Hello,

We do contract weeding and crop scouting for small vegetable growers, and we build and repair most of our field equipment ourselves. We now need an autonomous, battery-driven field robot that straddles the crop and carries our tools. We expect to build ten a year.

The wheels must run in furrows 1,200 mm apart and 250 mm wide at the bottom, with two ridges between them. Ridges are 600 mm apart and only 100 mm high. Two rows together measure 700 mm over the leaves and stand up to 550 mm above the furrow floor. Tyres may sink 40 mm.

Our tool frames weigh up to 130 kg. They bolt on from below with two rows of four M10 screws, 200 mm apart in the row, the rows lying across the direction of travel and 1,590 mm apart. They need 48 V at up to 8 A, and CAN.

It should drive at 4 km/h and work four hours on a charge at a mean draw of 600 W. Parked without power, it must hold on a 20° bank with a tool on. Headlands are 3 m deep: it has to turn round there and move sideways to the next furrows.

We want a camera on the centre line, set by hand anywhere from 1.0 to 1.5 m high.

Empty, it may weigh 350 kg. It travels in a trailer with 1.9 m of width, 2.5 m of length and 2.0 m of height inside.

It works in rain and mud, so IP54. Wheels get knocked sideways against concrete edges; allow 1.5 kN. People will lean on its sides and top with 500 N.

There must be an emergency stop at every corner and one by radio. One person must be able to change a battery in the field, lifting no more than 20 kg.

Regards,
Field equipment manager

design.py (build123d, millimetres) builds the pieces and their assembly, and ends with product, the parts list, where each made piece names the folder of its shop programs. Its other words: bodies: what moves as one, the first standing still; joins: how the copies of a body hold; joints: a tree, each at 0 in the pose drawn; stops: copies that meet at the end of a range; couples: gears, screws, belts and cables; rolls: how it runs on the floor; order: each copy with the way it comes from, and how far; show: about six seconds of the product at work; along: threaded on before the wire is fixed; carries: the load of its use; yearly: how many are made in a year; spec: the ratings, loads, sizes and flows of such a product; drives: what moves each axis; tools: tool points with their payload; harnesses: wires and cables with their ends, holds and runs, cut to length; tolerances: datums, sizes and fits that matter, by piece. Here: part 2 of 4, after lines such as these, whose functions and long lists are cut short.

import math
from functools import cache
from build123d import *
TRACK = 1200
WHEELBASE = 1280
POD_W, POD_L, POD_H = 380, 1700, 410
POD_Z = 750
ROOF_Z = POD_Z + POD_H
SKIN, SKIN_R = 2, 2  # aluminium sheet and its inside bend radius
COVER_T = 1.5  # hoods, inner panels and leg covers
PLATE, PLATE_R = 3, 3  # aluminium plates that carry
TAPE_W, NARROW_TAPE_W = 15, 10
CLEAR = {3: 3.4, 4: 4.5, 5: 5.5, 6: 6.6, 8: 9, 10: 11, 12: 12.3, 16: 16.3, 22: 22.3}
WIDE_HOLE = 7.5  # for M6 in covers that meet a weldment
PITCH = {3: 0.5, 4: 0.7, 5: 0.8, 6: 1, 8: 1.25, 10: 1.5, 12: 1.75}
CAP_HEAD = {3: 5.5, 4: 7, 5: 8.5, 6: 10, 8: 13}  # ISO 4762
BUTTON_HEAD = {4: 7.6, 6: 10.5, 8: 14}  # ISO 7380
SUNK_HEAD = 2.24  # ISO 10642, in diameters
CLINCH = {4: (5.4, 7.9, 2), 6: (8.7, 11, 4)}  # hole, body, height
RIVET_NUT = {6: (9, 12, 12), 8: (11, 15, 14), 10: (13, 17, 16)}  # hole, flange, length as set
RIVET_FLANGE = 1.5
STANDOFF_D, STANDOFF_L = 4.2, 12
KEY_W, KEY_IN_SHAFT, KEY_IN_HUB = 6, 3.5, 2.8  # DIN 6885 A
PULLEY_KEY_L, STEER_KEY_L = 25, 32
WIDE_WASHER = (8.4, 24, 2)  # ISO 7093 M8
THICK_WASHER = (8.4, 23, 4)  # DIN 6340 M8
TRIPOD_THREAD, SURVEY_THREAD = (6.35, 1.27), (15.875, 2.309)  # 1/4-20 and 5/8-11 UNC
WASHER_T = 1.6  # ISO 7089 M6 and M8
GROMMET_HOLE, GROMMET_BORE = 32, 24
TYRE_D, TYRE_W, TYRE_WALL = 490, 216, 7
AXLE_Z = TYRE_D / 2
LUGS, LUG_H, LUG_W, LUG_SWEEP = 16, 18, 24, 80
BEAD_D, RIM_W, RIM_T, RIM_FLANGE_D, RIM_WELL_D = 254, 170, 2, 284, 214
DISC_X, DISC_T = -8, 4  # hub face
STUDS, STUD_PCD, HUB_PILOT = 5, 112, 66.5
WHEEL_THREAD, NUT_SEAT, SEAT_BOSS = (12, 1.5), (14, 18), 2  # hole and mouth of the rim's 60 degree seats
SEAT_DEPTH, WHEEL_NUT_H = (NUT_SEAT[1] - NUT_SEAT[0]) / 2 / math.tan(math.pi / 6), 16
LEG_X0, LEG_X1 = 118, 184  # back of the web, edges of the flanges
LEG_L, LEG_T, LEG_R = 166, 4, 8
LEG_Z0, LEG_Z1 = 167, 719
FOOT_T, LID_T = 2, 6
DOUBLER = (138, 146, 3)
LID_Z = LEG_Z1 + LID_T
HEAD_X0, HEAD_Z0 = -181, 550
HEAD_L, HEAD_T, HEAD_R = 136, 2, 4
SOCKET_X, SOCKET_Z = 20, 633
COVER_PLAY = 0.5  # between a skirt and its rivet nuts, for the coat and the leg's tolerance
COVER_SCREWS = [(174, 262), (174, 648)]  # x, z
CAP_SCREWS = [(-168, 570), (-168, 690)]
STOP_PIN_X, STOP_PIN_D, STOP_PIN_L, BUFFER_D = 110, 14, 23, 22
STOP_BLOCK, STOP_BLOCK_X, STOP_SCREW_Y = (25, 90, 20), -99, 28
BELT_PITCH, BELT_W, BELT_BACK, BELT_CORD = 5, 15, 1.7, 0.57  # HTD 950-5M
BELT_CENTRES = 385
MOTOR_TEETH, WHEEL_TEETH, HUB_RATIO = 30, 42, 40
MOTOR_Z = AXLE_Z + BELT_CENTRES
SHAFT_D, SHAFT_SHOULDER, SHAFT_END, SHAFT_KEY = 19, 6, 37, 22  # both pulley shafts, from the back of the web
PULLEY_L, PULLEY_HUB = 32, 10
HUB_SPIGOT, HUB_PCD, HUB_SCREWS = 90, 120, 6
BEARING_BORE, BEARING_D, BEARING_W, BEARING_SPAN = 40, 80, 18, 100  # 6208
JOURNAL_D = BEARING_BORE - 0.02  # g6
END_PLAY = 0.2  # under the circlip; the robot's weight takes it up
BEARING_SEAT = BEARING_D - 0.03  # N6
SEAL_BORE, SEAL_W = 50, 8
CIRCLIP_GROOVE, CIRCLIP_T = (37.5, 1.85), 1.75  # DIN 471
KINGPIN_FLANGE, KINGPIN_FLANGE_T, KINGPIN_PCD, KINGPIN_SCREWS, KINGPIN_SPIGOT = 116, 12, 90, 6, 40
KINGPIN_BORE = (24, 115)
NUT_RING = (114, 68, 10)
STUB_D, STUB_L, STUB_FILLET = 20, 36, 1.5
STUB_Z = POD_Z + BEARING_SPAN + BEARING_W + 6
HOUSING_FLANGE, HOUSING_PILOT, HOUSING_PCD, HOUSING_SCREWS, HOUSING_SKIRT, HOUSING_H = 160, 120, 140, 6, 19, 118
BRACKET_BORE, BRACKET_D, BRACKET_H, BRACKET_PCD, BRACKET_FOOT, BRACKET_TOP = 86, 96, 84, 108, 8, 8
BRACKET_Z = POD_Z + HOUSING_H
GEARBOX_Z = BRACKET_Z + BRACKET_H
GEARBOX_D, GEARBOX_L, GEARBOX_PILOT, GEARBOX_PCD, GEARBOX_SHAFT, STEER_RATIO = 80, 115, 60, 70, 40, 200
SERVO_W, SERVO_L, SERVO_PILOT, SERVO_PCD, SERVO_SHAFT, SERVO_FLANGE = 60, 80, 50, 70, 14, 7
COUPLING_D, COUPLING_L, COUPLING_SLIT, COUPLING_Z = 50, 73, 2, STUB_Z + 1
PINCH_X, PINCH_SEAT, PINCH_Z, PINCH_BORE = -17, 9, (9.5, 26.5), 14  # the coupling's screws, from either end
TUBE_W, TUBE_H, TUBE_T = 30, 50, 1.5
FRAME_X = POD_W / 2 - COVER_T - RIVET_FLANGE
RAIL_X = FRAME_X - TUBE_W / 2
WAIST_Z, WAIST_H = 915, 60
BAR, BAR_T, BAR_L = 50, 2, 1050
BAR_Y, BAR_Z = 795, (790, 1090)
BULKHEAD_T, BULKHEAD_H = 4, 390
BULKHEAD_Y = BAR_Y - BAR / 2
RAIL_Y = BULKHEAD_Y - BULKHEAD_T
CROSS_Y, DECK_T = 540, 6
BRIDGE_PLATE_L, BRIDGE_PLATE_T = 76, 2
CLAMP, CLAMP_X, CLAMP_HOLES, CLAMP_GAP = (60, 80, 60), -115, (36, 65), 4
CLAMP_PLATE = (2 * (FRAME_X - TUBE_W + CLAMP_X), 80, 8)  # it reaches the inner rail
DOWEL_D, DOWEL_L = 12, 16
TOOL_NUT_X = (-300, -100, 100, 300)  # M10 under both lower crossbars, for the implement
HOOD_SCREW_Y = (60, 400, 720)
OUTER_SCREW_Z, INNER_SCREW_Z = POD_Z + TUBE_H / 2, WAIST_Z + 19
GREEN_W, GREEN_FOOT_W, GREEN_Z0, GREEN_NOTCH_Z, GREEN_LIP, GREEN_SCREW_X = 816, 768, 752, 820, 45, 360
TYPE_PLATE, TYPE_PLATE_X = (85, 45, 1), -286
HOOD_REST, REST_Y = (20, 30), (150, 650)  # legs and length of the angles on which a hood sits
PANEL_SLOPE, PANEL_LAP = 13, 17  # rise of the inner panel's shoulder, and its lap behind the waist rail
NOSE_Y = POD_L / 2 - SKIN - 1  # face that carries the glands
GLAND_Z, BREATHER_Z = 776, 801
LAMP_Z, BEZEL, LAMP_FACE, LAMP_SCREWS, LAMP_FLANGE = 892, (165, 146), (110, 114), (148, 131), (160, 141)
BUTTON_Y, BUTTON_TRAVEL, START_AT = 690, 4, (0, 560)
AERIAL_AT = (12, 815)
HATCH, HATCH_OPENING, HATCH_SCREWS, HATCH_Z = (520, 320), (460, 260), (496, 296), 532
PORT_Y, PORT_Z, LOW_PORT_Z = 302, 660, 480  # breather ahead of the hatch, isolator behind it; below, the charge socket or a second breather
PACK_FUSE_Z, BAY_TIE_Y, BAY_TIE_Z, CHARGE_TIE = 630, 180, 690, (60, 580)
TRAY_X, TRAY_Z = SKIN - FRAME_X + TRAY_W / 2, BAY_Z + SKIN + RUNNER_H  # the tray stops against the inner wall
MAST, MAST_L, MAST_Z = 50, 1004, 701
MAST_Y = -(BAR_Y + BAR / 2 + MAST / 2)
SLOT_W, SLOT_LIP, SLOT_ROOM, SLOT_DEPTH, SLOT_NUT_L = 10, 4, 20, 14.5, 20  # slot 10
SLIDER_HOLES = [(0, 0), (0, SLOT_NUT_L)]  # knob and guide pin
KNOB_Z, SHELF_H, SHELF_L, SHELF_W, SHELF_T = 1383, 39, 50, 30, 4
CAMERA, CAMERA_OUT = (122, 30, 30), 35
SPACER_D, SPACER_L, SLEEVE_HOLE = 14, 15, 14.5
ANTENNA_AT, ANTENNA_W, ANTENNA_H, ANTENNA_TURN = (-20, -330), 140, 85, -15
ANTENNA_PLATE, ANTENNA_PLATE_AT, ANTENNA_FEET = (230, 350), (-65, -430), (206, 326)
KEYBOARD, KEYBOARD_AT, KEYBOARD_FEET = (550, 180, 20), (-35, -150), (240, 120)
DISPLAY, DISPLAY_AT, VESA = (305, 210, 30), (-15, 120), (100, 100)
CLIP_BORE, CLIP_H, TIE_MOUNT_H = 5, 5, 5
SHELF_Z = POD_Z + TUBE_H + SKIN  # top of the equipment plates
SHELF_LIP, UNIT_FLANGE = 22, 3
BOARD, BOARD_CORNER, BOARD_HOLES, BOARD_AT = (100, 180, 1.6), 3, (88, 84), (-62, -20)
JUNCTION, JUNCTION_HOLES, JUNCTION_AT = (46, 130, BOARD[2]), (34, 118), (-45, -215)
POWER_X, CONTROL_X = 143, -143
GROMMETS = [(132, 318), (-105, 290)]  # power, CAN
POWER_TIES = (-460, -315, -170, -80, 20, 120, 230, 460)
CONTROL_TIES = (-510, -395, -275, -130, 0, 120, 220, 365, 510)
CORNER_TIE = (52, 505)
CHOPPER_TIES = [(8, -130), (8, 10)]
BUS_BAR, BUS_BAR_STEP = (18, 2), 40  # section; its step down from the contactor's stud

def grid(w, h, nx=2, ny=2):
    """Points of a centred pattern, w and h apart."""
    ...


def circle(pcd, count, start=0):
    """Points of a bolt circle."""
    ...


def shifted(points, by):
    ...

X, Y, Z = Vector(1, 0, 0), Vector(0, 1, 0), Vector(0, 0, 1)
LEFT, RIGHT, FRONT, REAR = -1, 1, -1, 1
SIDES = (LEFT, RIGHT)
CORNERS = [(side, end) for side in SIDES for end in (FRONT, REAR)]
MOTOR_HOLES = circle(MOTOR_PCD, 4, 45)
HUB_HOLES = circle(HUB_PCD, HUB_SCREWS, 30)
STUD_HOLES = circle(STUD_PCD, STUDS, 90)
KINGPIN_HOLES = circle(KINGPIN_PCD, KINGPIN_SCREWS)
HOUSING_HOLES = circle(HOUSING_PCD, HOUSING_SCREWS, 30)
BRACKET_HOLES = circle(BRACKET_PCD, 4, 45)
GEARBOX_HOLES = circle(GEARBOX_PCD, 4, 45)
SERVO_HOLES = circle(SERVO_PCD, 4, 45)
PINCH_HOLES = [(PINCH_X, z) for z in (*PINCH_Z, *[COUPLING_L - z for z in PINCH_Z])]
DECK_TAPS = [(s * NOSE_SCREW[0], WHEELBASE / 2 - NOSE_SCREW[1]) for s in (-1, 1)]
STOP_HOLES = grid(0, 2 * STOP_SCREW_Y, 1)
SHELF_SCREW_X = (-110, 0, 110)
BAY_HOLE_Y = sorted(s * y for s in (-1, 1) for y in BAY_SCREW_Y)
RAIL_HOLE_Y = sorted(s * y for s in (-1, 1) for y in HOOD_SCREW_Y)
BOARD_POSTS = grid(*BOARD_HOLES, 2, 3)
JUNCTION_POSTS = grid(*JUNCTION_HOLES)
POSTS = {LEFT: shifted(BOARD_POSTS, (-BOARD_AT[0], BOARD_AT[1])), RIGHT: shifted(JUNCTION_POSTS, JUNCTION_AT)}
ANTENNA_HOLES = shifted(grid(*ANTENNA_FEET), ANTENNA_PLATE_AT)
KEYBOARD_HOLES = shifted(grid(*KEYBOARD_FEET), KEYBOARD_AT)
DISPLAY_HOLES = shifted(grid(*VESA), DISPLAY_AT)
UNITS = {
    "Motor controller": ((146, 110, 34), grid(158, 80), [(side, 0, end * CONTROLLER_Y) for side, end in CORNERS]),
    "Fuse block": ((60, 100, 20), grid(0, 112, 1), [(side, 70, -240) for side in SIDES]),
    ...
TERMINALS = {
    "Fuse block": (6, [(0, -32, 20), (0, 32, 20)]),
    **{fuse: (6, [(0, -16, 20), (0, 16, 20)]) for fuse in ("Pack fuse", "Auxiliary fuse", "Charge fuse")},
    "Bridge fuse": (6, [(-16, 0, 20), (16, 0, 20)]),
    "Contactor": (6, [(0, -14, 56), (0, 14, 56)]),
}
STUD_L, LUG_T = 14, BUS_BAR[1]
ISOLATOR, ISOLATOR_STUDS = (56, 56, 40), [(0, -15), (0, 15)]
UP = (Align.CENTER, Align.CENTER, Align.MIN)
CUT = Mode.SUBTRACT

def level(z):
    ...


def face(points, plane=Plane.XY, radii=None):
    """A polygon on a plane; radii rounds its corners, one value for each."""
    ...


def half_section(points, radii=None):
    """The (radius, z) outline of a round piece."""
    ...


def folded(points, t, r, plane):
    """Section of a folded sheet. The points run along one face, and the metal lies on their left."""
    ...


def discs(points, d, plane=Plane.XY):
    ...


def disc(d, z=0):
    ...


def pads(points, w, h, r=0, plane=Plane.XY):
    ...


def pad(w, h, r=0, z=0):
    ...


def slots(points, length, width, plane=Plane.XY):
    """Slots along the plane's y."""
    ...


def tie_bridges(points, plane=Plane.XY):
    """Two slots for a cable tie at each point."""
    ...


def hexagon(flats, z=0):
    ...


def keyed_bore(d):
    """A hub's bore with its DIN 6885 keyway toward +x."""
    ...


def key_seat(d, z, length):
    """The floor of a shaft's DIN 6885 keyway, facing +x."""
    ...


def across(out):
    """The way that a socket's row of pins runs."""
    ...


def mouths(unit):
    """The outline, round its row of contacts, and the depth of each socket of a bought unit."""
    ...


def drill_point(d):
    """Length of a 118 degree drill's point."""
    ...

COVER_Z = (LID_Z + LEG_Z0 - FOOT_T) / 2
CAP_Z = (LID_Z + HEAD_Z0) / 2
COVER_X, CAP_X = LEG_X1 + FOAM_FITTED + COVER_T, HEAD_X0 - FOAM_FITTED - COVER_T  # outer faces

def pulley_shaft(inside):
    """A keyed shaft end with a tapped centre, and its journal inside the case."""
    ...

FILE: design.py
def make_drive_rotor():
    with BuildPart() as rotor:
        add(pulley_shaft(131.9))
        extrude(disc(44, -20), -70)
    return rotor.part


def pulley_radius(teeth):
    return teeth * BELT_PITCH / math.tau - BELT_CORD


def pulley(teeth, flanged):
    r = pulley_radius(teeth)
    with BuildPart() as wheel:
        with BuildSketch(level(PULLEY_HUB)):
            Circle(r)
            with PolarLocations(r - 0.5, teeth):
                Circle(1.65, mode=CUT)
        extrude(amount=PULLEY_L - PULLEY_HUB)
        extrude(disc(36), PULLEY_HUB)
        if flanged:
            extrude(disc(2 * r + 7, PULLEY_HUB), 1.5)
            extrude(disc(2 * r + 7, PULLEY_L), -1.5)
        extrude(keyed_bore(SHAFT_D), PULLEY_L, mode=CUT)
    return wheel.part


def make_motor_pulley():
    return pulley(MOTOR_TEETH, flanged=True)


def make_wheel_pulley():
    return pulley(WHEEL_TEETH, flanged=False)


def belt_outline(grown):
    big, small = pulley_radius(WHEEL_TEETH) + grown, pulley_radius(MOTOR_TEETH) + grown
    sin = (big - small) / BELT_CENTRES
    cos = math.sqrt(1 - sin * sin)
    with BuildSketch() as sketch:
        with BuildLine():
            low = ThreePointArc((-big * cos, big * sin), (0, -big), (big * cos, big * sin))
            high = ThreePointArc((small * cos, BELT_CENTRES + small * sin), (0, BELT_CENTRES + small), (-small * cos, BELT_CENTRES + small * sin))
            Line(low @ 1, high @ 0)
            Line(high @ 1, low @ 0)
        make_face()
    return sketch.sketch


def make_toothed_belt():
    with BuildPart() as belt:  # its back only
        extrude(belt_outline(BELT_BACK), BELT_W / 2, both=True)
        extrude(belt_outline(0), BELT_W, both=True, mode=CUT)
    return belt.part


HUB_FACE = DISC_X - LEG_X0


def make_hub_gearbox():
    with BuildPart() as case:
        extrude(disc(138), -14)
        extrude(disc(108), HUB_FACE + 14)
        extrude(disc(118, HUB_FACE + 14), 40)  # taper rollers and cassette seal
        extrude(disc(HUB_SPIGOT), LEG_T)
        extrude(disc(25.2, LEG_T), -60, mode=CUT)
        extrude(disc(80.2, -50), HUB_FACE, mode=CUT)
        extrude(discs(HUB_HOLES, 8), -14, mode=CUT)
    return case.part


def make_hub_gearbox_input():
    return pulley_shaft(50)


def make_wheel_hub():
    """The gearbox's planet carrier, with its mud lip and wheel studs."""
    with BuildPart() as hub:
        extrude(disc(80, -50.1), HUB_FACE + 50.1)
        extrude(disc(138, HUB_FACE), 20)
        extrude(disc(122, HUB_FACE + 13.9) - disc(80, HUB_FACE + 13.9), 10, mode=CUT)
        extrude(disc(HUB_PILOT, HUB_FACE), -14)
        extrude(discs(STUD_HOLES, WHEEL_THREAD[0], level(HUB_FACE)), -22)
        chamfer(hub.edges().group_by(Axis.Z)[0], 1)
    return hub.part


def make_rim():
    """Origin on the wheel plane."""
    z, bead, well = RIM_W / 2, BEAD_D / 2, RIM_WELL_D / 2
    half = [(RIM_FLANGE_D / 2, z), (bead, z), (bead, z - 30), (well, z - 45)]
    with BuildPart() as rim:
        revolve(folded([(r, -h) for r, h in half] + half[::-1], RIM_T, 3, Plane.XZ), Axis.Z)
        extrude(disc(RIM_WELL_D - RIM_T, DISC_X), -DISC_T)
        extrude(discs(STUD_HOLES, NUT_SEAT[1] + 8, level(DISC_X)), -DISC_T - SEAT_BOSS)
        extrude(disc(HUB_PILOT + 0.2, DISC_X), -DISC_T, mode=CUT)
        with Locations(*[Plane((x, y, DISC_X - DISC_T - SEAT_BOSS), z_dir=-Z) for x, y in STUD_HOLES]):
            CounterSinkHole(NUT_SEAT[0] / 2, NUT_SEAT[1] / 2, DISC_T + SEAT_BOSS, 60)
        extrude(discs(circle(170, STUDS, -90), 24, level(DISC_X)), -DISC_T, mode=CUT)
        extrude(discs([(0, 0)], 8, Plane((0, (bead + well) / 2 - 1, 37 - z - 1), X, (0, -0.6, -0.8))), 30)  # valve
    return rim.part


def make_wheel_nut():
    """Origin in the mouth of its seat."""
    r, top = NUT_SEAT[0] / 2, WHEEL_NUT_H - SEAT_DEPTH
    with BuildPart() as nut:
        extrude(hexagon(19, top), -WHEEL_NUT_H)
        revolve(half_section([(0, -SEAT_DEPTH), (r, -SEAT_DEPTH), (r + WHEEL_NUT_H * math.tan(math.pi / 6), top), (0, top)]), Axis.Z, mode=Mode.INTERSECT)
        Hole(WHEEL_THREAD[0] / 2)
    return nut.part


def tyre_section(inset, crown):
    """The carcass from bead to bead, inset from its outside, with that crown radius."""
    z, wide, bead = RIM_W / 2 - 2 * inset, TYRE_W / 2 - inset, BEAD_D / 2
    half = [(bead, z), (RIM_FLANGE_D / 2 + 3, z), (bead + 42, wide), (crown - 12, wide), (crown, wide - 70)]
    radii = [0 if inset else 4, 0, 30, 16, 0]
    return half_section(half + [(r, -h) for r, h in half[::-1]], radii + radii[::-1])


def make_tyre():
    """Chevron lugs, the two rows half a pitch apart."""
    r, edge = TYRE_D / 2, TYRE_W / 2 - 4
    root, nose, tail = r - LUG_H - 3, -LUG_SWEEP / 2 - LUG_W / 2, LUG_SWEEP / 2 - LUG_W / 2
    with BuildPart() as lug:
        extrude(face([(nose, -6), (nose + LUG_W, -6), (nose + LUG_W + 3, 8), (tail + LUG_W, edge + 2), (tail, edge + 2), (nose, 10)], Plane.YZ.offset(r - 60)), 62)
        with BuildSketch(Plane.XZ.rotated((0, 0, -30))):
            with BuildLine():
                Polyline((r - 14, edge), (root - 22, edge), (root - 11, edge - 10), (root, 38), (root, -edge), (r - 14, -edge))
                ThreePointArc((r - 14, -edge), (r, 0), (r - 14, edge))
            make_face()
        revolve(axis=Axis.Z, revolution_arc=60, mode=Mode.INTERSECT)
    with BuildPart() as tyre:
        revolve(tyre_section(0, r - LUG_H), Axis.Z)
        revolve(tyre_section(TYRE_WALL, r - LUG_H - TYRE_WALL), Axis.Z, mode=CUT)
        row = [lug.part.rotate(Axis.Z, 9 + 360 * k / LUGS).mirror(Plane.XY) for k in range(LUGS)]
        add(row + [one.rotate(Axis.Z, 180 / LUGS).mirror(Plane.XY) for one in row], clean=False)
    return tyre.part


# ---------------------------------------------------------------- steering
def kingpin_outline():
    """(radius, z) from the stub's end down to the flange's top; z = 0 is the flange's underside."""
    j, s, low = JOURNAL_D / 2, STUB_D / 2 - 0.01, POD_Z - LID_Z
    high, stub = low + BEARING_SPAN, STUB_Z - LID_Z
    return [(s - 1, stub + STUB_L), (s, stub + STUB_L - 1), (s, stub), (j - 1, stub), (j, stub - 1), (j, high - 2), (j - 0.5, high - 4),
            (j - 0.5, low + BEARING_W + 4), (j, low + BEARING_W + 2), (j, low), (SEAL_BORE / 2 - 1, low), (SEAL_BORE / 2, low - 2),
            (SEAL_BORE / 2, KINGPIN_FLANGE_T + 2), (SEAL_BORE / 2 + 2, KINGPIN_FLANGE_T), (KINGPIN_FLANGE / 2 - 0.5, KINGPIN_FLANGE_T), (KINGPIN_FLANGE / 2, KINGPIN_FLANGE_T - 0.5)]


def kingpin_foot():
    """(radius, z) from the spigot's end up to the flange's rim."""
    return [(KINGPIN_SPIGOT / 2 - 1, -5), (KINGPIN_SPIGOT / 2, -4), (KINGPIN_SPIGOT / 2, 0), (KINGPIN_FLANGE / 2 - 0.5, 0), (KINGPIN_FLANGE / 2, 0.5)]


CENTRE_HOLE = 4  # deep, 60 degrees
GROOVE_AT = POD_Z - LID_Z + BEARING_SPAN + BEARING_W + END_PLAY
STUB_KEY_AT = STUB_Z - LID_Z + STUB_L / 2


def make_kingpin():
    bore, foot = KINGPIN_BORE[0] / 2, kingpin_foot()
    end, top = foot[0][1], kingpin_outline()[0][1]
    centre = [(0, top - CENTRE_HOLE), (CENTRE_HOLE * math.tan(math.pi / 6), top)]
    hollow = [(bore, end), (bore, end + KINGPIN_BORE[1]), (0, end + KINGPIN_BORE[1] + drill_point(2 * bore))]
    with BuildPart() as pin:
        revolve(half_section([*kingpin_outline(), *foot[::-1], *hollow, *centre], [0, 0, STUB_FILLET]), Axis.Z)
        extrude(disc(JOURNAL_D + 2, GROOVE_AT) - disc(CIRCLIP_GROOVE[0], GROOVE_AT), CIRCLIP_GROOVE[1], mode=CUT)
        extrude(key_seat(STUB_D, STUB_KEY_AT, STEER_KEY_L), KEY_W, mode=CUT)
        with Locations(level(KINGPIN_FLANGE_T)), Locations(*KINGPIN_HOLES):
            CounterSinkHole(CLEAR[10] / 2, SUNK_HEAD * 10 / 2, KINGPIN_FLANGE_T, 90)
    return pin.part


def housing_outline():
    """(radius, z) from the top spigot, whose play lets the gearbox line up on the kingpin, down to the flange; z = 0 lies under the deck."""
    spigot, pilot, waist = BRACKET_BORE / 2 - 0.15, HOUSING_PILOT / 2, BEARING_D / 2 + 3
    return [(spigot - 0.5, HOUSING_H + 4), (spigot, HOUSING_H + 3.5), (spigot, HOUSING_H), (pilot - 1, HOUSING_H), (pilot, HOUSING_H - 1), (pilot, HOUSING_H - 20),
            (waist, HOUSING_H - 57), (waist, 26), (pilot, 9), (pilot, 0), (HOUSING_FLANGE / 2 - 0.5, 0), (HOUSING_FLANGE / 2, -0.5)]


def housing_upper_bore():
    seat = BEARING_SEAT / 2
    return [(seat + 0.5, HOUSING_H + 4), (seat, HOUSING_H + 3), (seat, BEARING_SPAN), (seat - 3.5, BEARING_SPAN)]


def housing_lower_bore():
    """From the drip skirt round the kingpin's flange, past the seal, to the lower bearing's shoulder."""
    seat, skirt, floor = BEARING_SEAT / 2, KINGPIN_FLANGE / 2 + 2, LID_Z + KINGPIN_FLANGE_T + 2 - POD_Z
    return [(skirt, -HOUSING_SKIRT), (skirt, floor), (seat + 0.5, floor), (seat, floor + 1), (seat, BEARING_W), (seat - 3.5, BEARING_W)]


HOUSING_TAP = (14, 17)  # thread, drill


def make_kingpin_housing():
    outside = [*housing_outline(), (HOUSING_FLANGE / 2, -HOUSING_SKIRT)]
    with BuildPart() as housing:
        revolve(half_section(outside + housing_lower_bore() + housing_upper_bore()[::-1]), Axis.Z)
        extrude(discs(HOUSING_HOLES, 8), -HOUSING_SKIRT, mode=CUT)
        extrude(discs(BRACKET_HOLES, 6, level(HOUSING_H)), -HOUSING_TAP[0], mode=CUT)
        extrude(discs(BRACKET_HOLES, 6 - PITCH[6], level(HOUSING_H)), -HOUSING_TAP[1], mode=CUT)
    return housing.part


def bracket_outline():
    return [(BRACKET_D / 2 - 1, BRACKET_H), (BRACKET_D / 2, BRACKET_H - 1), (BRACKET_D / 2, BRACKET_FOOT), (HOUSING_PILOT / 2 - 0.5, BRACKET_FOOT), (HOUSING_PILOT / 2, BRACKET_FOOT - 0.5)]


def bracket_bore():
    r, pilot = BRACKET_BORE / 2, GEARBOX_PILOT / 2
    return [(r + 0.5, 0), (r, 0.5), (r, BRACKET_H - BRACKET_TOP), (pilot, BRACKET_H - BRACKET_TOP), (pilot, BRACKET_H - 0.5), (pilot + 0.5, BRACKET_H)]


ACCESS_HOLES = shifted(PINCH_HOLES[:2], (0, COUPLING_Z - BRACKET_Z))


def make_gearbox_bracket():
    """A bell over the coupling, with two holes toward +y for the coupling's lower screws."""
    with BuildPart() as bell:
        revolve(half_section([*bracket_outline(), (HOUSING_PILOT / 2, 0), *bracket_bore()]), Axis.Z)
        extrude(discs(BRACKET_HOLES, CLEAR[6]), BRACKET_FOOT, mode=CUT)
        extrude(discs(GEARBOX_HOLES, CLEAR[6], level(BRACKET_H)), -BRACKET_TOP, mode=CUT)
        extrude(discs(ACCESS_HOLES, PINCH_BORE, Plane.XZ), -BRACKET_D, mode=CUT)
    return bell.part


def make_coupling():
    """A slit sleeve. Two screws at 35 N m clamp it on each shaft, which gives 225 N m by friction alone; the keys set the angle."""
    r, bore = COUPLING_D / 2, STUB_D / 2
    with BuildPart() as sleeve:
        Cylinder(r, COUPLING_L, align=UP)
        Hole(bore)
        chamfer(sleeve.edges().filter_by(GeomType.CIRCLE), 0.5)
        extrude(keyed_bore(STUB_D), COUPLING_L, mode=CUT)
        extrude(pads([(-r, 0)], 2 * r, COUPLING_SLIT), COUPLING_L, mode=CUT)
        extrude(pads([(0, COUPLING_L / 2)], COUPLING_D, COUPLING_SLIT, plane=Plane.XZ), -r, mode=CUT)  # parts the two jaws
        extrude(discs(PINCH_HOLES, 8, Plane.XZ), r, mode=CUT)
        extrude(discs(PINCH_HOLES, CLEAR[8], Plane.XZ), -r, mode=CUT)
        extrude(discs(PINCH_HOLES, PINCH_BORE, Plane.XZ.offset(-PINCH_SEAT)), -r, mode=CUT)
    return sleeve.part


def ring(bore, outside, width):
    with BuildPart() as part:
        Cylinder(outside / 2, width, align=UP)
        Hole(bore / 2)
    return part.part


RACE_R = 26.3


def raceway(r):
    """The groove by which the balls locate the inner ring"""
    return [(r, 4.5), (r - 2.4, 7), (r - 2.4, BEARING_W - 7), (r, BEARING_W - 4.5)]


def make_bearing_inner_ring():
    bore = BEARING_BORE / 2
    with BuildPart() as inner:
        revolve(half_section([(bore, 0), (RACE_R, 0), *raceway(RACE_R), (RACE_R, BEARING_W), (bore, BEARING_W)]), Axis.Z)
    return inner.part


def make_bearing_outer_ring():
    """With the balls and both seals, which lie below the ring's faces."""
    r, lip, w = BEARING_D / 2, RACE_R + 0.05, BEARING_W
    section = [(lip, 0.8), (r - 6, 0.8), (r - 6, 0), (r, 0), (r, w), (r - 6, w), (r - 6, w - 0.8), (lip, w - 0.8), *raceway(lip)[::-1]]
    with BuildPart() as outer:
        revolve(half_section(section, [0, 0, 0, 1.1, 1.1]), Axis.Z)
    return outer.part


def make_lip_seal():
    r, lip = BEARING_D / 2 + 0.12, SEAL_BORE / 2  # with the press allowance of DIN 3760
    with BuildPart() as seal:
        revolve(half_section([(lip + 2, 0), (r, 0), (r, SEAL_W), (r - 3, SEAL_W), (r - 3, 2), (lip + 4, 2), (lip + 3, 7), (lip - 0.3, 6.5), (lip - 0.3, 5.5)]), Axis.Z)
    return seal.part


def make_circlip():
    r = CIRCLIP_GROOVE[0] / 2
    with BuildPart() as clip:
        extrude(discs([(-0.8, 0)], 2 * r + 7.2), CIRCLIP_T)
        extrude(pads([(r + 2.5, 0)], 7, 15, 2), CIRCLIP_T)
        extrude(disc(2 * r), CIRCLIP_T, mode=CUT)
        extrude(pads([(r, 0)], 14, 3), CIRCLIP_T, mode=CUT)
        extrude(discs([(r + 3, -4.5), (r + 3, 4.5)], 2.5), CIRCLIP_T, mode=CUT)
    return clip.part


def make_steering_gearbox():
    """Origin on its output face; the motor's adapter is on top."""
    with BuildPart() as case:
        extrude(disc(GEARBOX_D), GEARBOX_L - 28)
        extrude(pad(SERVO_W + 2, SERVO_W + 2, 5, GEARBOX_L), -28)
        extrude(disc(GEARBOX_PILOT - 0.04), -3)
        extrude(disc(25.2, -3), GEARBOX_L + 3, mode=CUT)
        extrude(disc(40.2, 67.9), 10.2, mode=CUT)
        extrude(disc(SERVO_PILOT + 0.04, GEARBOX_L), -3.5, mode=CUT)
        extrude(discs(GEARBOX_HOLES, 6), 14, mode=CUT)
        extrude(discs(SERVO_HOLES, 5, level(GEARBOX_L)), -12, mode=CUT)
    return case.part


OUTPUT_KEY_AT = -22


def make_steering_gearbox_output():
    with BuildPart() as shaft:
        extrude(disc(25, -4), 64)
        extrude(disc(STUB_D - 0.02), -GEARBOX_SHAFT)
        chamfer(shaft.edges().sort_by(Axis.Z)[0], 0.5)
        extrude(key_seat(STUB_D, OUTPUT_KEY_AT, STEER_KEY_L), KEY_W, mode=CUT)
    return shaft.part


def make_steering_gearbox_input():
    with BuildPart() as sleeve:
        extrude(disc(25, 60.1), GEARBOX_L - 65)
        extrude(disc(40, 68), 10)  # its bearing
        extrude(disc(SERVO_SHAFT, GEARBOX_L), -31, mode=CUT)
        extrude(pads([(4.6, 0)], 9.2, 5, plane=level(GEARBOX_L)), -31, mode=CUT)
    return sleeve.part


def make_steering_motor():
    with BuildPart() as motor:
        extrude(pad(SERVO_W, SERVO_W, 4), SERVO_L - 20)
        extrude(pads(circle(SERVO_PCD + 14, 4, 45), 20, 20, 4, level(SERVO_FLANGE)), SERVO_L, mode=CUT)
        extrude(disc(SERVO_W - 4), SERVO_L)
        extrude(disc(SERVO_PILOT), -3)
        extrude(discs([(0, z) for z in SERVO_LEADS], 12, Plane.XZ), -SERVO_W / 2 - 6)
        extrude(disc(SERVO_SHAFT + 0.2, -3), 63, mode=CUT)
        extrude(disc(33, 10), 42, mode=CUT)
        extrude(discs(SERVO_HOLES, CLEAR[5]), SERVO_FLANGE, mode=CUT)
    return motor.part


SERVO_LEADS = (45, 70)  # phases, encoder


def make_steering_rotor():
    with BuildPart() as rotor:
        extrude(disc(SERVO_SHAFT, -30), 89.9)
        extrude(disc(32, 11), 40)
        extrude(slots([(0, -18)], 20, 5, Plane.YZ), SERVO_SHAFT / 2 + 2)  # its key
    return rotor.part


# ---------------------------------------------------------------- mast
def mast_section():
    """Outline and hollows of the 50 x 50 profile."""
    h, w, room = MAST / 2, SLOT_W / 2, SLOT_ROOM / 2
    half = [(h - 2, h), (w, h), (w, h - SLOT_LIP), (room, h - SLOT_LIP), (room, h - SLOT_DEPTH + 4), (room - 4, h - SLOT_DEPTH)]
    side = half + [(-x, y) for x, y in half[::-1]]
    hollow = [(room + 2.5, room + 2.5), (h - 2.5, room + 2.5), (h - 2.5, h - 3.5), (h - 3.5, h - 2.5), (room + 2.5, h - 2.5)]
    turned = lambda points, k: [((p := complex(x, y) * 1j**k).real, p.imag) for x, y in points]
    return [p for k in range(4) for p in turned(side, k)], [turned(hollow, k) for k in range(4)]


MAST_CORE, MAST_TAP = 6.8, 20


def make_mast():
    outline, hollows = mast_section()
    with BuildPart() as mast:
        extrude(face(outline), MAST_L)
        for hollow in hollows:
            extrude(face(hollow), MAST_L, mode=CUT)
        extrude(disc(MAST_CORE), MAST_L, mode=CUT)
        extrude(disc(8), MAST_TAP, mode=CUT)
        extrude(disc(8, MAST_L), -MAST_TAP, mode=CUT)
    return mast.part


def make_mast_cap():
    with BuildPart() as cap:
        extrude(pad(MAST - 1, MAST - 1, 3), PLATE)
        Hole(CLEAR[8] / 2)
    return cap.part


def make_mast_sleeve():
    """Keeps a mast screw from crushing the crossbar."""
    return ring(WIDE_WASHER[0], SPACER_D, BAR - BAR_T)


def make_slot_nut(holes=((0, 0),)):
    """z = 0 bears under the slot's lips."""
    w, nose = SLOT_ROOM / 2 - 0.5, SLOT_W / 2 - 0.15
    half = [(nose, 3), (nose, 0), (w, 0), (w, -6.3), (w - 3.8, -10.2)]
    with BuildPart() as nut:
        extrude(face(half + [(-x, z) for x, z in half[::-1]], Plane.XZ.offset(SLOT_NUT_L / 2)), -SLOT_NUT_L * len(holes))
        with Locations(*holes):
            Hole(8 / 2)
    return nut.part


def make_camera_bracket():
    """Origin on the knob's axis, at the mast's face."""
    with BuildPart() as bracket:
        extrude(folded([(0, -18), (0, SHELF_H), (-SHELF_L, SHELF_H)], SHELF_T, SHELF_T, Plane.YZ), SHELF_W / 2, both=True)
        extrude(discs(SLIDER_HOLES, 8.3, Plane.XZ), SHELF_T, mode=CUT)
        extrude(discs([(0, -CAMERA_OUT)], CLEAR[6], level(SHELF_H)), -SHELF_T, mode=CUT)
    return bracket.part


def make_clamp_knob():
    with BuildPart() as knob:
        extrude(disc(16), 8)
        extrude(disc(25, 8), 12)
        extrude(discs(circle(29, 6), 8, level(8)), 12, mode=CUT)
        extrude(disc(8), -15)
    return knob.part


def make_camera():
    """Origin under its tripod thread; it looks toward -y."""
    w, d, h = CAMERA
    with BuildPart() as camera:
        extrude(pads([(0, h / 2)], w, h, 10, Plane.XZ), d / 2, both=True)
        extrude(pads([(0, h / 2)], w - 4, h - 4, 8, Plane.XZ.offset(d / 2)), -2, mode=CUT)
        extrude(disc(TRIPOD_THREAD[0]), 10, mode=CUT)
        for mouth, depth in mouths("Camera"):
            extrude(mouth, -depth, mode=CUT)
    return camera.part


def make_camera_window():
    w, d, h = CAMERA
    with BuildPart() as glass:
        extrude(pads([(0, h / 2)], w - 4, h - 4, 8, Plane.XZ.offset(d / 2)), -2)
        extrude(discs([(x, h / 2) for x in (-42, -20, 8, 42)], 11, Plane.XZ.offset(d / 2)), -0.5, mode=CUT)
    return glass.part


# ---------------------------------------------------------------- roof
def make_roof_spacer():
    return ring(CLEAR[4], SPACER_D, SPACER_L)


def make_antenna_plate():
    with BuildPart() as plate:
        extrude(pad(*ANTENNA_PLATE, 8), PLATE)
        extrude(discs(grid(*ANTENNA_FEET), CLINCH[4][0]), PLATE, mode=CUT)
        extrude(discs([(ANTENNA_AT[0] - ANTENNA_PLATE_AT[0], ANTENNA_AT[1] - ANTENNA_PLATE_AT[1])], 17), PLATE, mode=CUT)
    return plate.part


def make_antenna():
    with BuildPart() as dome:
        extrude(pad(ANTENNA_W, ANTENNA_W, 32), ANTENNA_H)
        fillet(dome.edges().group_by(Axis.Z)[-1], 14)
        extrude(pads([(40, 0)], 70, 64, 20, Plane.XZ.offset(45)), 30, mode=CUT)  # bay for the plug
        extrude(disc(SURVEY_THREAD[0]), 20, mode=CUT)
        for mouth, depth in mouths("Antenna"):
            extrude(mouth, -depth, mode=CUT)
    return dome.part


def make_keyboard():
    w, d, h = KEYBOARD
    keys = shifted(grid(24, 25, 14, 5), (-96, 12)) + shifted(grid(24, 25, 3, 6), (120, 0)) + shifted(grid(24, 25, 4, 6), (216, 0))
    with BuildPart() as board:
        extrude(pad(w, d, 14), h)
        chamfer(board.edges().group_by(Axis.Z)[-1], 3)
        extrude(pads([(-96, -63)], 150, 20, plane=level(h)), 6)
        extrude(pads(shifted(grid(252, 0, 2, 1), (-96, -63)), 78, 20, plane=level(h)), 6)
        extrude(discs(grid(*KEYBOARD_FEET), 4), 10, mode=CUT)
        for mouth, depth in mouths("Keyboard"):
            extrude(mouth, -depth, mode=CUT)
        with Locations(*[(x, y, h) for x, y in keys]):
            Box(19, 20, 6, align=UP)
    return board.part


def make_display():
    w, d, h = DISPLAY
    with BuildPart() as display:
        extrude(pad(w, d, 10), h)
        chamfer(display.edges().group_by(Axis.Z)[-1], 2)
        extrude(pad(w - 36, d - 36, 2, h), -1.5, mode=CUT)
        extrude(discs(grid(*VESA), 4), 10, mode=CUT)  # VESA 100
        for mouth, depth in mouths("Display"):
            extrude(mouth, -depth, mode=CUT)
    return display.part


def make_stop_button():
    """The switch, for a 22.3 panel hole (IEC 60947-5-1)."""
    with BuildPart() as switch:
        extrude(disc(29), 12)
        extrude(disc(22, 20), -34)
        extrude(disc(19), -30)
        extrude(disc(14.2, 20), -16 - BUTTON_TRAVEL, mode=CUT)
        extrude(disc(17.2, 7), -3 - BUTTON_TRAVEL, mode=CUT)
        for mouth, depth in mouths("Stop button"):
            extrude(mouth, -depth, mode=CUT)
    return switch.part


def make_stop_mushroom():
    with BuildPart() as head:
        revolve(half_section([(0, 4), (8.5, 4), (8.5, 7), (7, 7), (7, 25), (15, 25), (16, 36), (20, 38), (20, 46), (0, 47)], [0] * 8 + [3]), Axis.Z)
    return head.part


def make_start_button():
    """A lit piezo button: nothing in it moves."""
    with BuildPart() as button:
        extrude(disc(32), 22)
        fillet(button.edges().sort_by(Axis.Z)[-1], 4)
        extrude(disc(22), -14)
        for mouth, depth in mouths("Start button"):
            extrude(mouth, -depth, mode=CUT)
    return button.part


# ---------------------------------------------------------------- electrics
def unit_holes(side):
    """The screw holes of all units on one equipment plate, with x toward the right."""
    return [p for _, holes, copies in UNITS.values() for s, x, y in copies if s == side for p in shifted(holes, (side * x, y))]


def equipment_plate(side):
    x = FRAME_X - 3
    ties = [(side * POWER_X, y) for y in POWER_TIES] + [(side * CONTROL_X, y) for y in CONTROL_TIES] + grid(CORNER_TIE[0], 2 * CORNER_TIE[1], 3)
    ties += [(side * u, y) for u, y in CHOPPER_TIES if side == LEFT]
    with BuildPart() as plate:
        extrude(folded([(-x, SHELF_LIP), (-x, 0), (x, 0), (x, SHELF_LIP)], SKIN, SKIN_R, Plane.XZ), CROSS_Y + TUBE_W / 2 - 3, both=True)
        extrude(discs([(u, end * CROSS_Y) for u in SHELF_SCREW_X for end in (FRONT, REAR)], WIDE_HOLE), SKIN, mode=CUT)
        extrude(discs(unit_holes(side), CLINCH[4][0]), SKIN, mode=CUT)
        extrude(discs([(side * x, y) for x, y in GROMMETS], GROMMET_HOLE), SKIN, mode=CUT)
        extrude(tie_bridges(ties), SKIN, mode=CUT)
        extrude(discs(POSTS[side], STANDOFF_D), SKIN, mode=CUT)
    return plate.part


def make_left_equipment_plate():
    return equipment_plate(LEFT)


def make_right_equipment_plate():
    return equipment_plate(RIGHT)


def bare_board(size, posts):
    with BuildPart() as board:
        extrude(pad(*size[:2], BOARD_CORNER), size[2])
        extrude(discs(posts, 3.2), size[2], mode=CUT)
    return board.part


def make_main_board():
    return bare_board(BOARD, BOARD_POSTS)


def make_junction_board():
    return bare_board(JUNCTION, JUNCTION_POSTS)


def cased(unit, corner=3, fins=0, lid=None):
    """A bought unit on its flange, with its sockets and studs; lid is the (x, w, l, h) of a raised cover."""
    (w, l, h), holes, _ = UNITS[unit]
    with BuildPart() as case:
        extrude(pad(max(w, 2 * holes[-1][0] + 12), max(l, 2 * holes[-1][1] + 12), 5), UNIT_FLANGE)
        extrude(pad(w, l, corner), h)
        extrude(discs(holes, 5), UNIT_FLANGE, mode=CUT)
        if fins:
            extrude(pads(grid((w - 10) / fins, 0, fins, 1), (w - 10) / fins - 3, l, plane=level(h)), -8, mode=CUT)
        if lid:
            extrude(pads([(lid[0], 0)], lid[1], lid[2], 1, level(h)), lid[3])
        if unit in TERMINALS:
            extrude(discs([p[:2] for p in TERMINALS[unit][1]], TERMINALS[unit][0], level(h)), STUD_L)
        for mouth, depth in mouths(unit):
            extrude(mouth, -depth, mode=CUT)
    return case.part


def make_motor_controller():
    return cased("Motor controller", fins=12)


def make_fuse_block():
    return cased("Fuse block", lid=(0, 54, 36, 18))


def make_fuse():
    return cased("Auxiliary fuse", lid=(0, 14, 12, 8))


def make_bridge_fuse():
    return cased("Bridge fuse", lid=(0, 12, 14, 8))


def bar_stud(unit, k):
    """y and z of a stud on the left equipment plate, whose units are turned half round."""
    _, y, z = TERMINALS[unit][1][k]
    return UNITS[unit][2][0][2] - y, z


def make_bus_bar():
    """From the contactor's output to the bridge fuse and the left fuse block. Origin on the equipment plate."""
    (start, high), (middle, _), (end, low) = bar_stud("Contactor", 1), bar_stud("Bridge fuse", 0), bar_stud("Fuse block", 0)
    width, t = BUS_BAR
    step = start - BUS_BAR_STEP
    with BuildPart() as bar:
        extrude(folded([(end - width / 2, low), (step, low), (step, high), (start + width / 2, high)], t, t, Plane.YZ), width / 2, both=True)
        extrude(discs([(0, y) for y in (start, middle, end)], 7), high + t, mode=CUT)
    return bar.part


def make_brake_chopper():
    return cased("Brake chopper", fins=7)


def make_contactor():
    return cased("Contactor", corner=22, lid=(0, 40, 3, 16))


def make_converter():
    return cased("Converter", fins=7)


def make_radio_receiver():
    return cased("Radio receiver", corner=6, lid=(0, 44, 70, 2))


def make_computer():
    return cased("Computer", fins=14)


def make_satellite_receiver():
    return cased("Satellite receiver", lid=(0, 44, 68, 1))


def make_inertial_unit():
    return cased("Inertial unit")


def make_router():
    return cased("Router", lid=(0, 60, 56, 1))


def make_isolator():
    """Its case lies behind the wall, and its M22 neck comes through."""
    with BuildPart() as switch:
        extrude(pad(*ISOLATOR[:2], 10), -ISOLATOR[2])
        extrude(disc(22), 14)
        extrude(discs(ISOLATOR_STUDS, 6, level(-ISOLATOR[2])), -STUD_L)
        extrude(disc(12.2, 14), -24, mode=CUT)
    return switch.part


def make_isolator_knob():
    with BuildPart() as knob:
        extrude(disc(12, -9.9), 24)
        extrude(disc(20, 14.1), 4)
        extrude(pad(6, 19, 2, 18.1), 12)
    return knob.part


def bushing(thread, length, head, height, bore=0):
    """A round fitting with a threaded neck toward -z."""
    with BuildPart() as part:
        extrude(disc(head), height)
        chamfer(part.edges().sort_by(Axis.Z)[-1], 1.5)
        extrude(disc(thread), -length)
        if bore:
            extrude(disc(bore, height) - disc(bore / 2, height), 2 - height, mode=CUT)
    return part.part


def make_charge_socket():
    return bushing(22, 22, 32, 16)


def make_bay_breather():
    return bushing(22, 10, 30, 9)


def make_nose_breather():
    return bushing(12, 10, 17, 8)

def make_tool_socket():
    return bushing(12, 16, 17, 16)


def make_stub_aerial():
    with BuildPart() as aerial:
        add(bushing(12, 10, 17, 8))
        extrude(disc(6.35), -16)  # SMA jack
        extrude(disc(10), 50)
        fillet(aerial.edges().sort_by(Axis.Z)[-1], 3)
    return aerial.part


SOCKET_H = 12


def make_leg_power_socket():
    return bushing(16, 11, 26, SOCKET_H, 21.2)


def make_leg_signal_socket():
    return bushing(16, 11, 20, SOCKET_H, 15.2)


def gland(thread, flats, height, bore):
    with BuildPart() as part:
        extrude(disc(flats, 5.5), height - 5.5)
        fillet(part.edges().sort_by(Axis.Z)[-1], 3)
        extrude(disc(thread, 5.5), -15.5)
        extrude(hexagon(flats), 3.5)
        extrude(hexagon(flats + 0.2, 5.5), 8)
        Hole(bore / 2)
    return part.part


def make_power_gland():
    return gland(16, 19, 25, 8.8)


def make_signal_gland():
    return gland(16, 19, 25, 5.4)


def make_antenna_gland():
    return gland(12, 15, 22, 5)


def make_cable_clip():
    with BuildPart() as clip:
        extrude(pad(19, 19, 2), 1.5)
        extrude(pads([(0, CLIP_H - 0.5)], CLIP_BORE + 3, 2 * CLIP_H - 1, 3, Plane.XZ), 5, both=True)
        extrude(discs([(0, CLIP_H)], CLIP_BORE, Plane.XZ), 5, both=True, mode=CUT)
    return clip.part


def make_tie_mount():
    with BuildPart() as mount:
        extrude(pad(28, 28, 2), 1.5)
        extrude(pad(8, 12), TIE_MOUNT_H)
        extrude(pad(8, 6, z=1.5), 2, mode=CUT)
    return mount.part


def make_grommet(passage, t):
    r, bore = GROMMET_HOLE / 2, passage / 2
    with BuildPart() as part:
        revolve(half_section([(bore, -3), (r, -3), (r + 1.5, 0), (r, 0), (r, t), (r + 3, t), (r + 3, t + 3), (bore, t + 3)], [2, 2, 0, 0, 0, 0, 2, 2]), Axis.Z)
    return part.part


# ---------------------------------------------------------------- fasteners
def shank(d, length):
    return [(0, -length), (d / 2 - 0.4, -length), (d / 2, 0.4 - length)]


@cache
def make_cap_screw(d, length):
    r = CAP_HEAD[d] / 2
    with BuildPart() as screw:
        revolve(half_section([*shank(d, length), (d / 2, 0), (r, 0), (r, 0.9 * d), (r - 0.1 * d, d), (0, d)]), Axis.Z)
        extrude(hexagon(0.8 * d, d), -0.55 * d, mode=CUT)
    return screw.part


@cache
def make_button_screw(d, length):
    r, h = BUTTON_HEAD[d] / 2, 0.55 * d
    with BuildPart() as screw:
        revolve(half_section([*shank(d, length), (d / 2, 0), (r, 0), (r, 0.2 * h), (0.8 * r, 0.72 * h), (0.48 * r, h), (0, h)]), Axis.Z)
        extrude(hexagon(0.62 * d, h), -0.6 * h, mode=CUT)
    return screw.part


def make_sunk_screw(d, length):
    r = SUNK_HEAD * d / 2
    with BuildPart() as screw:
        revolve(half_section([*shank(d, length), (d / 2, d / 2 - r), (r, 0), (0, 0)]), Axis.Z)
        extrude(hexagon(0.6 * d), -0.44 * d, mode=CUT)
    return screw.part


def make_set_screw(d, length):
    with BuildPart() as screw:
        revolve(half_section([*shank(d, length), (d / 2, 0), (0, 0)]), Axis.Z)
        extrude(hexagon(d / 2), -d / 2, mode=CUT)
    return screw.part


def make_hex_bolt(d, length, flats, head):
    with BuildPart() as bolt:
        revolve(half_section([*shank(d, length), (d / 2, 0), (0, 0)]), Axis.Z)
        extrude(hexagon(flats), head)
    return bolt.part


@cache
def make_nut(d, flats, height, collar=0):
    """With a collar, a nylon-insert nut."""
    with BuildPart() as nut:
        extrude(hexagon(flats), height)
        if collar:
            extrude(disc(0.9 * flats, height), collar)
        Hole(d / 2)
    return nut.part


def make_washer(bore, outside, thickness):
    return ring(bore, outside, thickness)


def make_board_standoff():
    return ring(3, STANDOFF_D, STANDOFF_L)


@cache
def make_rivet_nut(d):
    hole, flange, length = RIVET_NUT[d]
    with BuildPart() as nut:
        extrude(disc(flange), RIVET_FLANGE)
        extrude(disc(hole), -length)
        Hole(d / 2)
    return nut.part


@cache
def make_clinch_nut(d):
    hole, body, height = CLINCH[d]
    with BuildPart() as nut:
        extrude(disc(body), height)
        extrude(disc(hole), -0.9)
        Hole(d / 2)
    return nut.part


def make_stud(d, length):
    with BuildPart() as stud:
        extrude(disc(d), length)
        chamfer(stud.edges().sort_by(Axis.Z)[-1], 0.6)
    return stud.part


def make_dowel():
    with BuildPart() as dowel:
        Cylinder(DOWEL_D / 2, DOWEL_L, align=UP)
        chamfer(dowel.edges().filter_by(GeomType.CIRCLE), DOWEL_D / 10)
    return dowel.part


def make_key(length):
    """Lies along z with its underside on x = 0."""
    with BuildPart() as key:
        extrude(slots([(0, 0)], length, KEY_W, Plane.YZ), KEY_W)
    return key.part


# ---------------------------------------------------------------- places
def on(at, way=Z, x=None):
    """A place whose z axis points that way."""
    return Plane(at, x or across(way), way).location


def pod(side):
    """The middle of a pod at floor level, x outboard."""
    return Pos(side * TRACK / 2, 0) * Rot(0, 0, 90 - 90 * side)


def leg(side, end):
    """A steering axis at floor level, x outboard."""
    return Pos(0, end * WHEELBASE / 2) * pod(side)


def nose(side, end):
    """A steering axis at floor level, -y toward the pod's nearer end."""
    return Pos(side * TRACK / 2, end * WHEELBASE / 2) * Rot(0, 0, 90 + 90 * end)


def spot(side, x, y, z):
    """A point in a pod, x outboard."""
    return Vector(side * (TRACK / 2 + x), y, z)


def each(frames, *places):
    return [frame * place for frame in frames for place in places]


def pattern(points, z=0, way=Z):
    return [on((x, y, z), way) for x, y in points]


def up(z):
    return Pos(0, 0, z)


PODS = [pod(side) for side in SIDES]
LEGS = [leg(*corner) for corner in CORNERS]
NOSES = [nose(*corner) for corner in CORNERS]
AXLES = each(LEGS, on((LEG_X0, 0, AXLE_Z), X))
MOTORS = each(LEGS, on((LEG_X0, 0, MOTOR_Z), X))
SHAFTS = [at for pair in zip(MOTORS, AXLES) for at in pair]
COVERS = each(LEGS, on((COVER_X, 0, COVER_Z), -X, -Y))
CAPS = each(LEGS, on((CAP_X, 0, CAP_Z), X))
COVER_NUTS = each(LEGS, *[on((x, s * length / 2, z), Y * s) for screws, length in ((COVER_SCREWS, LEG_L), (CAP_SCREWS, HEAD_L)) for x, z in screws for s in (-1, 1)])
LEG_SOCKETS = each(NOSES, *[on((s * SOCKET_X, -HEAD_L / 2, SOCKET_Z), -Y) for s in (1, -1)])
GLANDS = each(NOSES, *[on((s * SOCKET_X, WHEELBASE / 2 - NOSE_Y, GLAND_Z), -Y) for s in (1, -1)])
NOSE_PORTS = each(NOSES, on((0, WHEELBASE / 2 - NOSE_Y, BREATHER_Z), -Y))
CLAMPS = [on(spot(side, CLAMP_X, end * BULKHEAD_Y, z), Y * end) for side, end in CORNERS for z in BAR_Z]
SKIN_NUTS = [on(spot(side, s * FRAME_X, end * y, z), X * side * s) for side, end in CORNERS for s, z in ((1, OUTER_SCREW_Z), (-1, INNER_SCREW_Z)) for y in HOOD_SCREW_Y]
PANEL_NUTS = each(PODS, *[on((-FRAME_X, y, OUTER_SCREW_Z), -X) for y in RAIL_HOLE_Y])
SHELF_NUTS = each(PODS, *pattern([(x, end * CROSS_Y) for x in SHELF_SCREW_X for end in (FRONT, REAR)], SHELF_Z - SKIN - RIVET_FLANGE))
BAY_NUTS = each(PODS, *pattern([(s * RAIL_X, y) for s in (1, -1) for y in BAY_HOLE_Y], POD_Z, -Z))
GREEN_NUTS = [at for s in SIDES for at in (on((s * GREEN_SCREW_X, BULKHEAD_Y, BAR_Z[0]), -Y), on((s * GREEN_SCREW_X, BAR_Y, BAR_Z[1] + BAR / 2)))]
HATCHES = each(PODS, on((FRAME_X, 0, HATCH_Z), X))
PORTS = [on(spot(side, FRAME_X, end * PORT_Y, z), X * side, Z) for side in SIDES for end, z in ((FRONT, PORT_Z), (side, LOW_PORT_Z), (REAR, PORT_Z))]
TRAYS = each(PODS, Pos(TRAY_X, 0, TRAY_Z))
PACK_FUSES = each(PODS, on((SKIN - FRAME_X, 0, PACK_FUSE_Z), X, Z))
# A hood sits on the waist rail, on the equipment plate's lip and on the outer rail: wall, y, z.
RESTS = [*[(-1, y, WAIST_Z + WAIST_H / 2) for y in REST_Y], (1, REST_Y[0], SHELF_Z - SKIN + SHELF_LIP), (1, REST_Y[1], POD_Z + TUBE_H)]
AERIALS = [Pos(spot(side, *AERIAL_AT, ROOF_Z)) for side in SIDES]
LAMPS = [on(spot(side, 0, -POD_L / 2, LAMP_Z), -Y) for side in SIDES]
BUTTONS = [Pos(spot(side, 0, end * BUTTON_Y, ROOF_Z)) for side, end in CORNERS]
START = Pos(spot(LEFT, *START_AT, ROOF_Z))
ROOF = Pos(spot(RIGHT, 0, 0, ROOF_Z))
ROOF_HOLES = ANTENNA_HOLES + KEYBOARD_HOLES + DISPLAY_HOLES
SHELVES = [Pos(spot(side, 0, 0, SHELF_Z)) for side in SIDES]
BOARD_Z = SHELF_Z - SKIN + STANDOFF_L
STANDOFFS = [shelf * at for shelf, side in zip(SHELVES, SIDES) for at in pattern(POSTS[side], -SKIN)]
KNOB = on((0, MAST_Y - MAST / 2, KNOB_Z), -Y)
MAST_SEATS = [on((0, MAST_Y + MAST / 2, z), Y) for z in BAR_Z]
MAST_ENDS = [on((0, MAST_Y, MAST_Z), -Z), on((0, MAST_Y, MAST_Z + MAST_L))]
CAMERA_PLACE = Pos(0, MAST_Y - MAST / 2 - CAMERA_OUT, KNOB_Z + SHELF_H)

# Every copy's place. Copies run from left to right, and on each side from front to rear.
AT = {
    "Lower rail": each(PODS, Pos(RAIL_X, 0, OUTER_SCREW_Z), Rot(0, 0, 180) * Pos(RAIL_X, 0, OUTER_SCREW_Z)),
    "Waist rail": each(PODS, Rot(0, 0, 180) * Pos(RAIL_X, 0, WAIST_Z)),
    "Cross member": [Pos(spot(side, 0, end * CROSS_Y, OUTER_SCREW_Z - RIVET_FLANGE)) for side, end in CORNERS],
    "Bulkhead": [Pos(0, end * (RAIL_Y + BULKHEAD_T / 2)) * pod(side) * on((0, 0, POD_Z), -Y) for side, end in CORNERS],
    "Bridge plate": [on(spot(side, BRIDGE_PLATE_T / 2 - FRAME_X, end * BULKHEAD_Y, POD_Z), X * end, Y * end) for side, end in CORNERS],
    "Deck": [on(spot(side, 0, end * WHEELBASE / 2, POD_Z + DECK_T / 2), Z * -side * end, X * side) for side, end in CORNERS],
    "Hood rivet nut": SKIN_NUTS,
    "Panel rivet nut": PANEL_NUTS,
    "Plate rivet nut": SHELF_NUTS,
    "Bay rivet nut": BAY_NUTS,
    "Rail gasket": each(PODS, *[on((s * FRAME_X, 0, z), X * s) for s, z in ((1, OUTER_SCREW_Z), (-1, OUTER_SCREW_Z), (-1, INNER_SCREW_Z))]),
    "Stop block": each(LEGS, Pos(STOP_BLOCK_X, 0, POD_Z - STOP_BLOCK[2] / 2)),
    "Stop block screw": each(LEGS, *pattern(shifted(STOP_HOLES, (STOP_BLOCK_X, 0)), POD_Z + DECK_T)),

    "Front crossbar": [Pos(0, -BAR_Y, BAR_Z[0])],
    "Upper front crossbar": [Pos(0, -BAR_Y, BAR_Z[1])],
    "Rear crossbar": [Pos(0, BAR_Y, BAR_Z[0])],
    "Upper rear crossbar": [Pos(0, BAR_Y, BAR_Z[1])],
    "Tool nut": pattern([(x, end * BAR_Y) for end in (FRONT, REAR) for x in TOOL_NUT_X], BAR_Z[0] - BAR / 2, -Z),
    "Crossbar dowel": each(CLAMPS, up(-BULKHEAD_T - CLAMP_PLATE[2])),
    "Crossbar clamp": each(CLAMPS, up(CLAMP_GAP)),
    "Clamp screw": each(CLAMPS, *pattern(grid(*CLAMP_HOLES), CLAMP_GAP + CLAMP[2])),
    "Clamp plate": each(CLAMPS, on((0, 0, -BULKHEAD_T), -Z)),
    "Tube bush": [on((side * BAR_L / 2, end * BAR_Y, BAR_Z[1]), X * side) for side, end in CORNERS],
    "Crossbar rivet nut": GREEN_NUTS,
    "Green plate": [Pos(0, BULKHEAD_Y - RIVET_FLANGE - SKIN, GREEN_Z0)],
    "Green plate pad": [on((0, BULKHEAD_Y, BAR_Z[0]), -Y)],
    "Type plate": [on((TYPE_PLATE_X, BULKHEAD_Y - RIVET_FLANGE - SKIN, BAR_Z[0]), -Y)],
    "Green plate screw": each(GREEN_NUTS, up(RIVET_FLANGE + SKIN)),

    "Leg channel": each(LEGS, Pos(LEG_X0, 0, AXLE_Z)),
    "Hub doubler": each(AXLES, up(LEG_T)),
    "Leg drain": each(LEGS, Pos((LEG_X0 + LEG_X1) / 2, 0, LEG_Z0 - FOOT_T)),
    "Leg foot": each(LEGS, Pos(LEG_X0, 0, LEG_Z0 - FOOT_T)),
    "Head shell A": [leg(side, end) * up(HEAD_Z0) for side, end in CORNERS if side == end],
    "Head shell B": [leg(side, end) * up(HEAD_Z0) for side, end in CORNERS if side != end],
    "Head wall": [leg(side, end) * on((0, side * end * (HEAD_T - HEAD_L) / 2, HEAD_Z0), -Y) for side, end in CORNERS],
    "Head frame": each(LEGS, on((HEAD_X0, 0, HEAD_Z0), X)),
    "Head lid": each(LEGS, up(LEG_Z1)),
    "Stop pin": each(LEGS, Pos(STOP_PIN_X, 0, LEG_Z1)),
    "Stop buffer": each(LEGS, Pos(STOP_PIN_X, 0, LEG_Z1 + STOP_PIN_L)),
    "Leg rivet nut": COVER_NUTS,
    "Belt cover": COVERS,
    "Belt cover gasket": each(COVERS, up(COVER_T)),
    "Head cap": CAPS,
    "Head cap gasket": each(CAPS, up(COVER_T)),
    "Cover washer": each(COVER_NUTS, up(RIVET_FLANGE + COVER_PLAY + COVER_T)),
    "Cover screw": each(COVER_NUTS, up(RIVET_FLANGE + COVER_PLAY + COVER_T + WIDE_WASHER[2])),
    "Leg power socket": LEG_SOCKETS[::2],
    "Leg signal socket": LEG_SOCKETS[1::2],
    "Socket nut": each(LEG_SOCKETS, on((0, 0, -HEAD_T), -Z)),

    "Drive motor": MOTORS,
    "Drive rotor": MOTORS,
    "Motor washer": each(MOTORS, *pattern(MOTOR_HOLES, LEG_T)),
    "Motor screw": each(MOTORS, *pattern(MOTOR_HOLES, LEG_T + WASHER_T)),
    "Hub gearbox": AXLES,
    "Hub gearbox input": AXLES,
    "Wheel hub": AXLES,
    "Hub gearbox screw": each(AXLES, *pattern(HUB_HOLES, LEG_T + DOUBLER[2])),
    "Pulley key": each(SHAFTS, Pos(SHAFT_D / 2 - KEY_IN_SHAFT, 0, SHAFT_KEY)),
    "Motor pulley": each(MOTORS, up(SHAFT_SHOULDER)),
    "Wheel pulley": each(AXLES, up(SHAFT_SHOULDER)),
    "Pulley washer": each(SHAFTS, up(SHAFT_SHOULDER + PULLEY_L)),
    "Pulley screw": each(SHAFTS, up(SHAFT_SHOULDER + PULLEY_L + THICK_WASHER[2])),
    "Toothed belt": each(AXLES, up(SHAFT_SHOULDER + (PULLEY_HUB + PULLEY_L) / 2)),
    "Rim": each(LEGS, on((0, 0, AXLE_Z), X)),
    "Tyre": [on(spot(side, 0, end * WHEELBASE / 2, AXLE_Z), -X, -Z) for side, end in CORNERS],
    "Wheel nut": each(AXLES, *pattern(STUD_HOLES, HUB_FACE - DISC_T - SEAT_BOSS, -Z)),

    "Kingpin": each(NOSES, up(LID_Z)),
    "Nut ring": each(NOSES, up(LEG_Z1 - NUT_RING[2])),
    "Kingpin screw": each(NOSES, *pattern(KINGPIN_HOLES, LID_Z + KINGPIN_FLANGE_T)),
    "Kingpin housing": each(NOSES, up(POD_Z)),
    "Bearing inner ring": each(NOSES, up(POD_Z), up(POD_Z + BEARING_SPAN)),
    "Bearing outer ring": each(NOSES, up(POD_Z), up(POD_Z + BEARING_SPAN)),
    "Lip seal": each(NOSES, up(POD_Z - SEAL_W - 1.5)),
    "Circlip": each(NOSES, up(LID_Z + GROOVE_AT + 0.05)),
    "Housing screw": each(NOSES, *pattern(HOUSING_HOLES, POD_Z + DECK_T)),
    "Kingpin key": each(NOSES, Pos(STUB_D / 2 - KEY_IN_SHAFT, 0, LID_Z + STUB_KEY_AT)),
    "Gearbox key": each(NOSES, Pos(STUB_D / 2 - KEY_IN_SHAFT, 0, GEARBOX_Z + OUTPUT_KEY_AT)),
    "Coupling": each(NOSES, up(COUPLING_Z)),
    "Coupling screw": each(NOSES, *[on((x, PINCH_SEAT, COUPLING_Z + z), Y) for x, z in PINCH_HOLES]),
    "Gearbox bracket": each(NOSES, up(BRACKET_Z)),
    "Bracket screw": each(NOSES, *pattern(BRACKET_HOLES, BRACKET_Z + BRACKET_FOOT)),
    "Steering gearbox": each(NOSES, up(GEARBOX_Z)),
    "Steering gearbox output": each(NOSES, up(GEARBOX_Z)),
    "Steering gearbox input": each(NOSES, up(GEARBOX_Z)),
    "Steering gearbox screw": each(NOSES, *pattern(GEARBOX_HOLES, GEARBOX_Z - BRACKET_TOP, -Z)),
    "Steering motor": each(NOSES, up(GEARBOX_Z + GEARBOX_L)),
    "Steering rotor": each(NOSES, up(GEARBOX_Z + GEARBOX_L)),
    "Steering motor screw": each(NOSES, *pattern(SERVO_HOLES, GEARBOX_Z + GEARBOX_L + SERVO_FLANGE)),

    "Nose floor": each(NOSES, Pos(0, WHEELBASE / 2 - NOSE_Y, POD_Z - SKIN)),
    "Nose screw": each(NOSES, *pattern(DECK_TAPS, POD_Z - SKIN, -Z)),
    "Power gland": GLANDS[::2],
    "Signal gland": GLANDS[1::2],
    "Gland nut": each(GLANDS, on((0, 0, -SKIN), -Z)),
    "Antenna gland": [NOSE_PORTS[CORNERS.index((RIGHT, FRONT))]],
    "Nose breather": [NOSE_PORTS[CORNERS.index((LEFT, FRONT))]],
    "Tool power socket": [NOSE_PORTS[CORNERS.index((LEFT, REAR))]],
    "Tool data socket": [NOSE_PORTS[CORNERS.index((RIGHT, REAR))]],
    "Breather nut": each(NOSE_PORTS, on((0, 0, -SKIN), -Z)),
    "Inner panel": each(PODS, Pos(-POD_W / 2, 0, POD_Z)),
    "Panel seal": each(PODS, on((TUBE_W + RIVET_FLANGE - FRAME_X, 0, WAIST_Z - WAIST_H / 2 + PANEL_LAP - NARROW_TAPE_W / 2), -X)),
    "Panel screw": each(PANEL_NUTS, up(RIVET_FLANGE + COVER_T)),
    "Front left hood": [Pos(spot(LEFT, 0, 0, POD_Z))],
    "Rear left hood": [Pos(spot(LEFT, 0, 0, POD_Z))],
    "Front right hood": [Pos(spot(RIGHT, 0, 0, POD_Z))],
    "Rear right hood": [Pos(spot(RIGHT, 0, 0, POD_Z))],
    "Front hood end": [on(spot(side, 0, COVER_T - POD_L / 2, POD_Z), -Y) for side in SIDES],
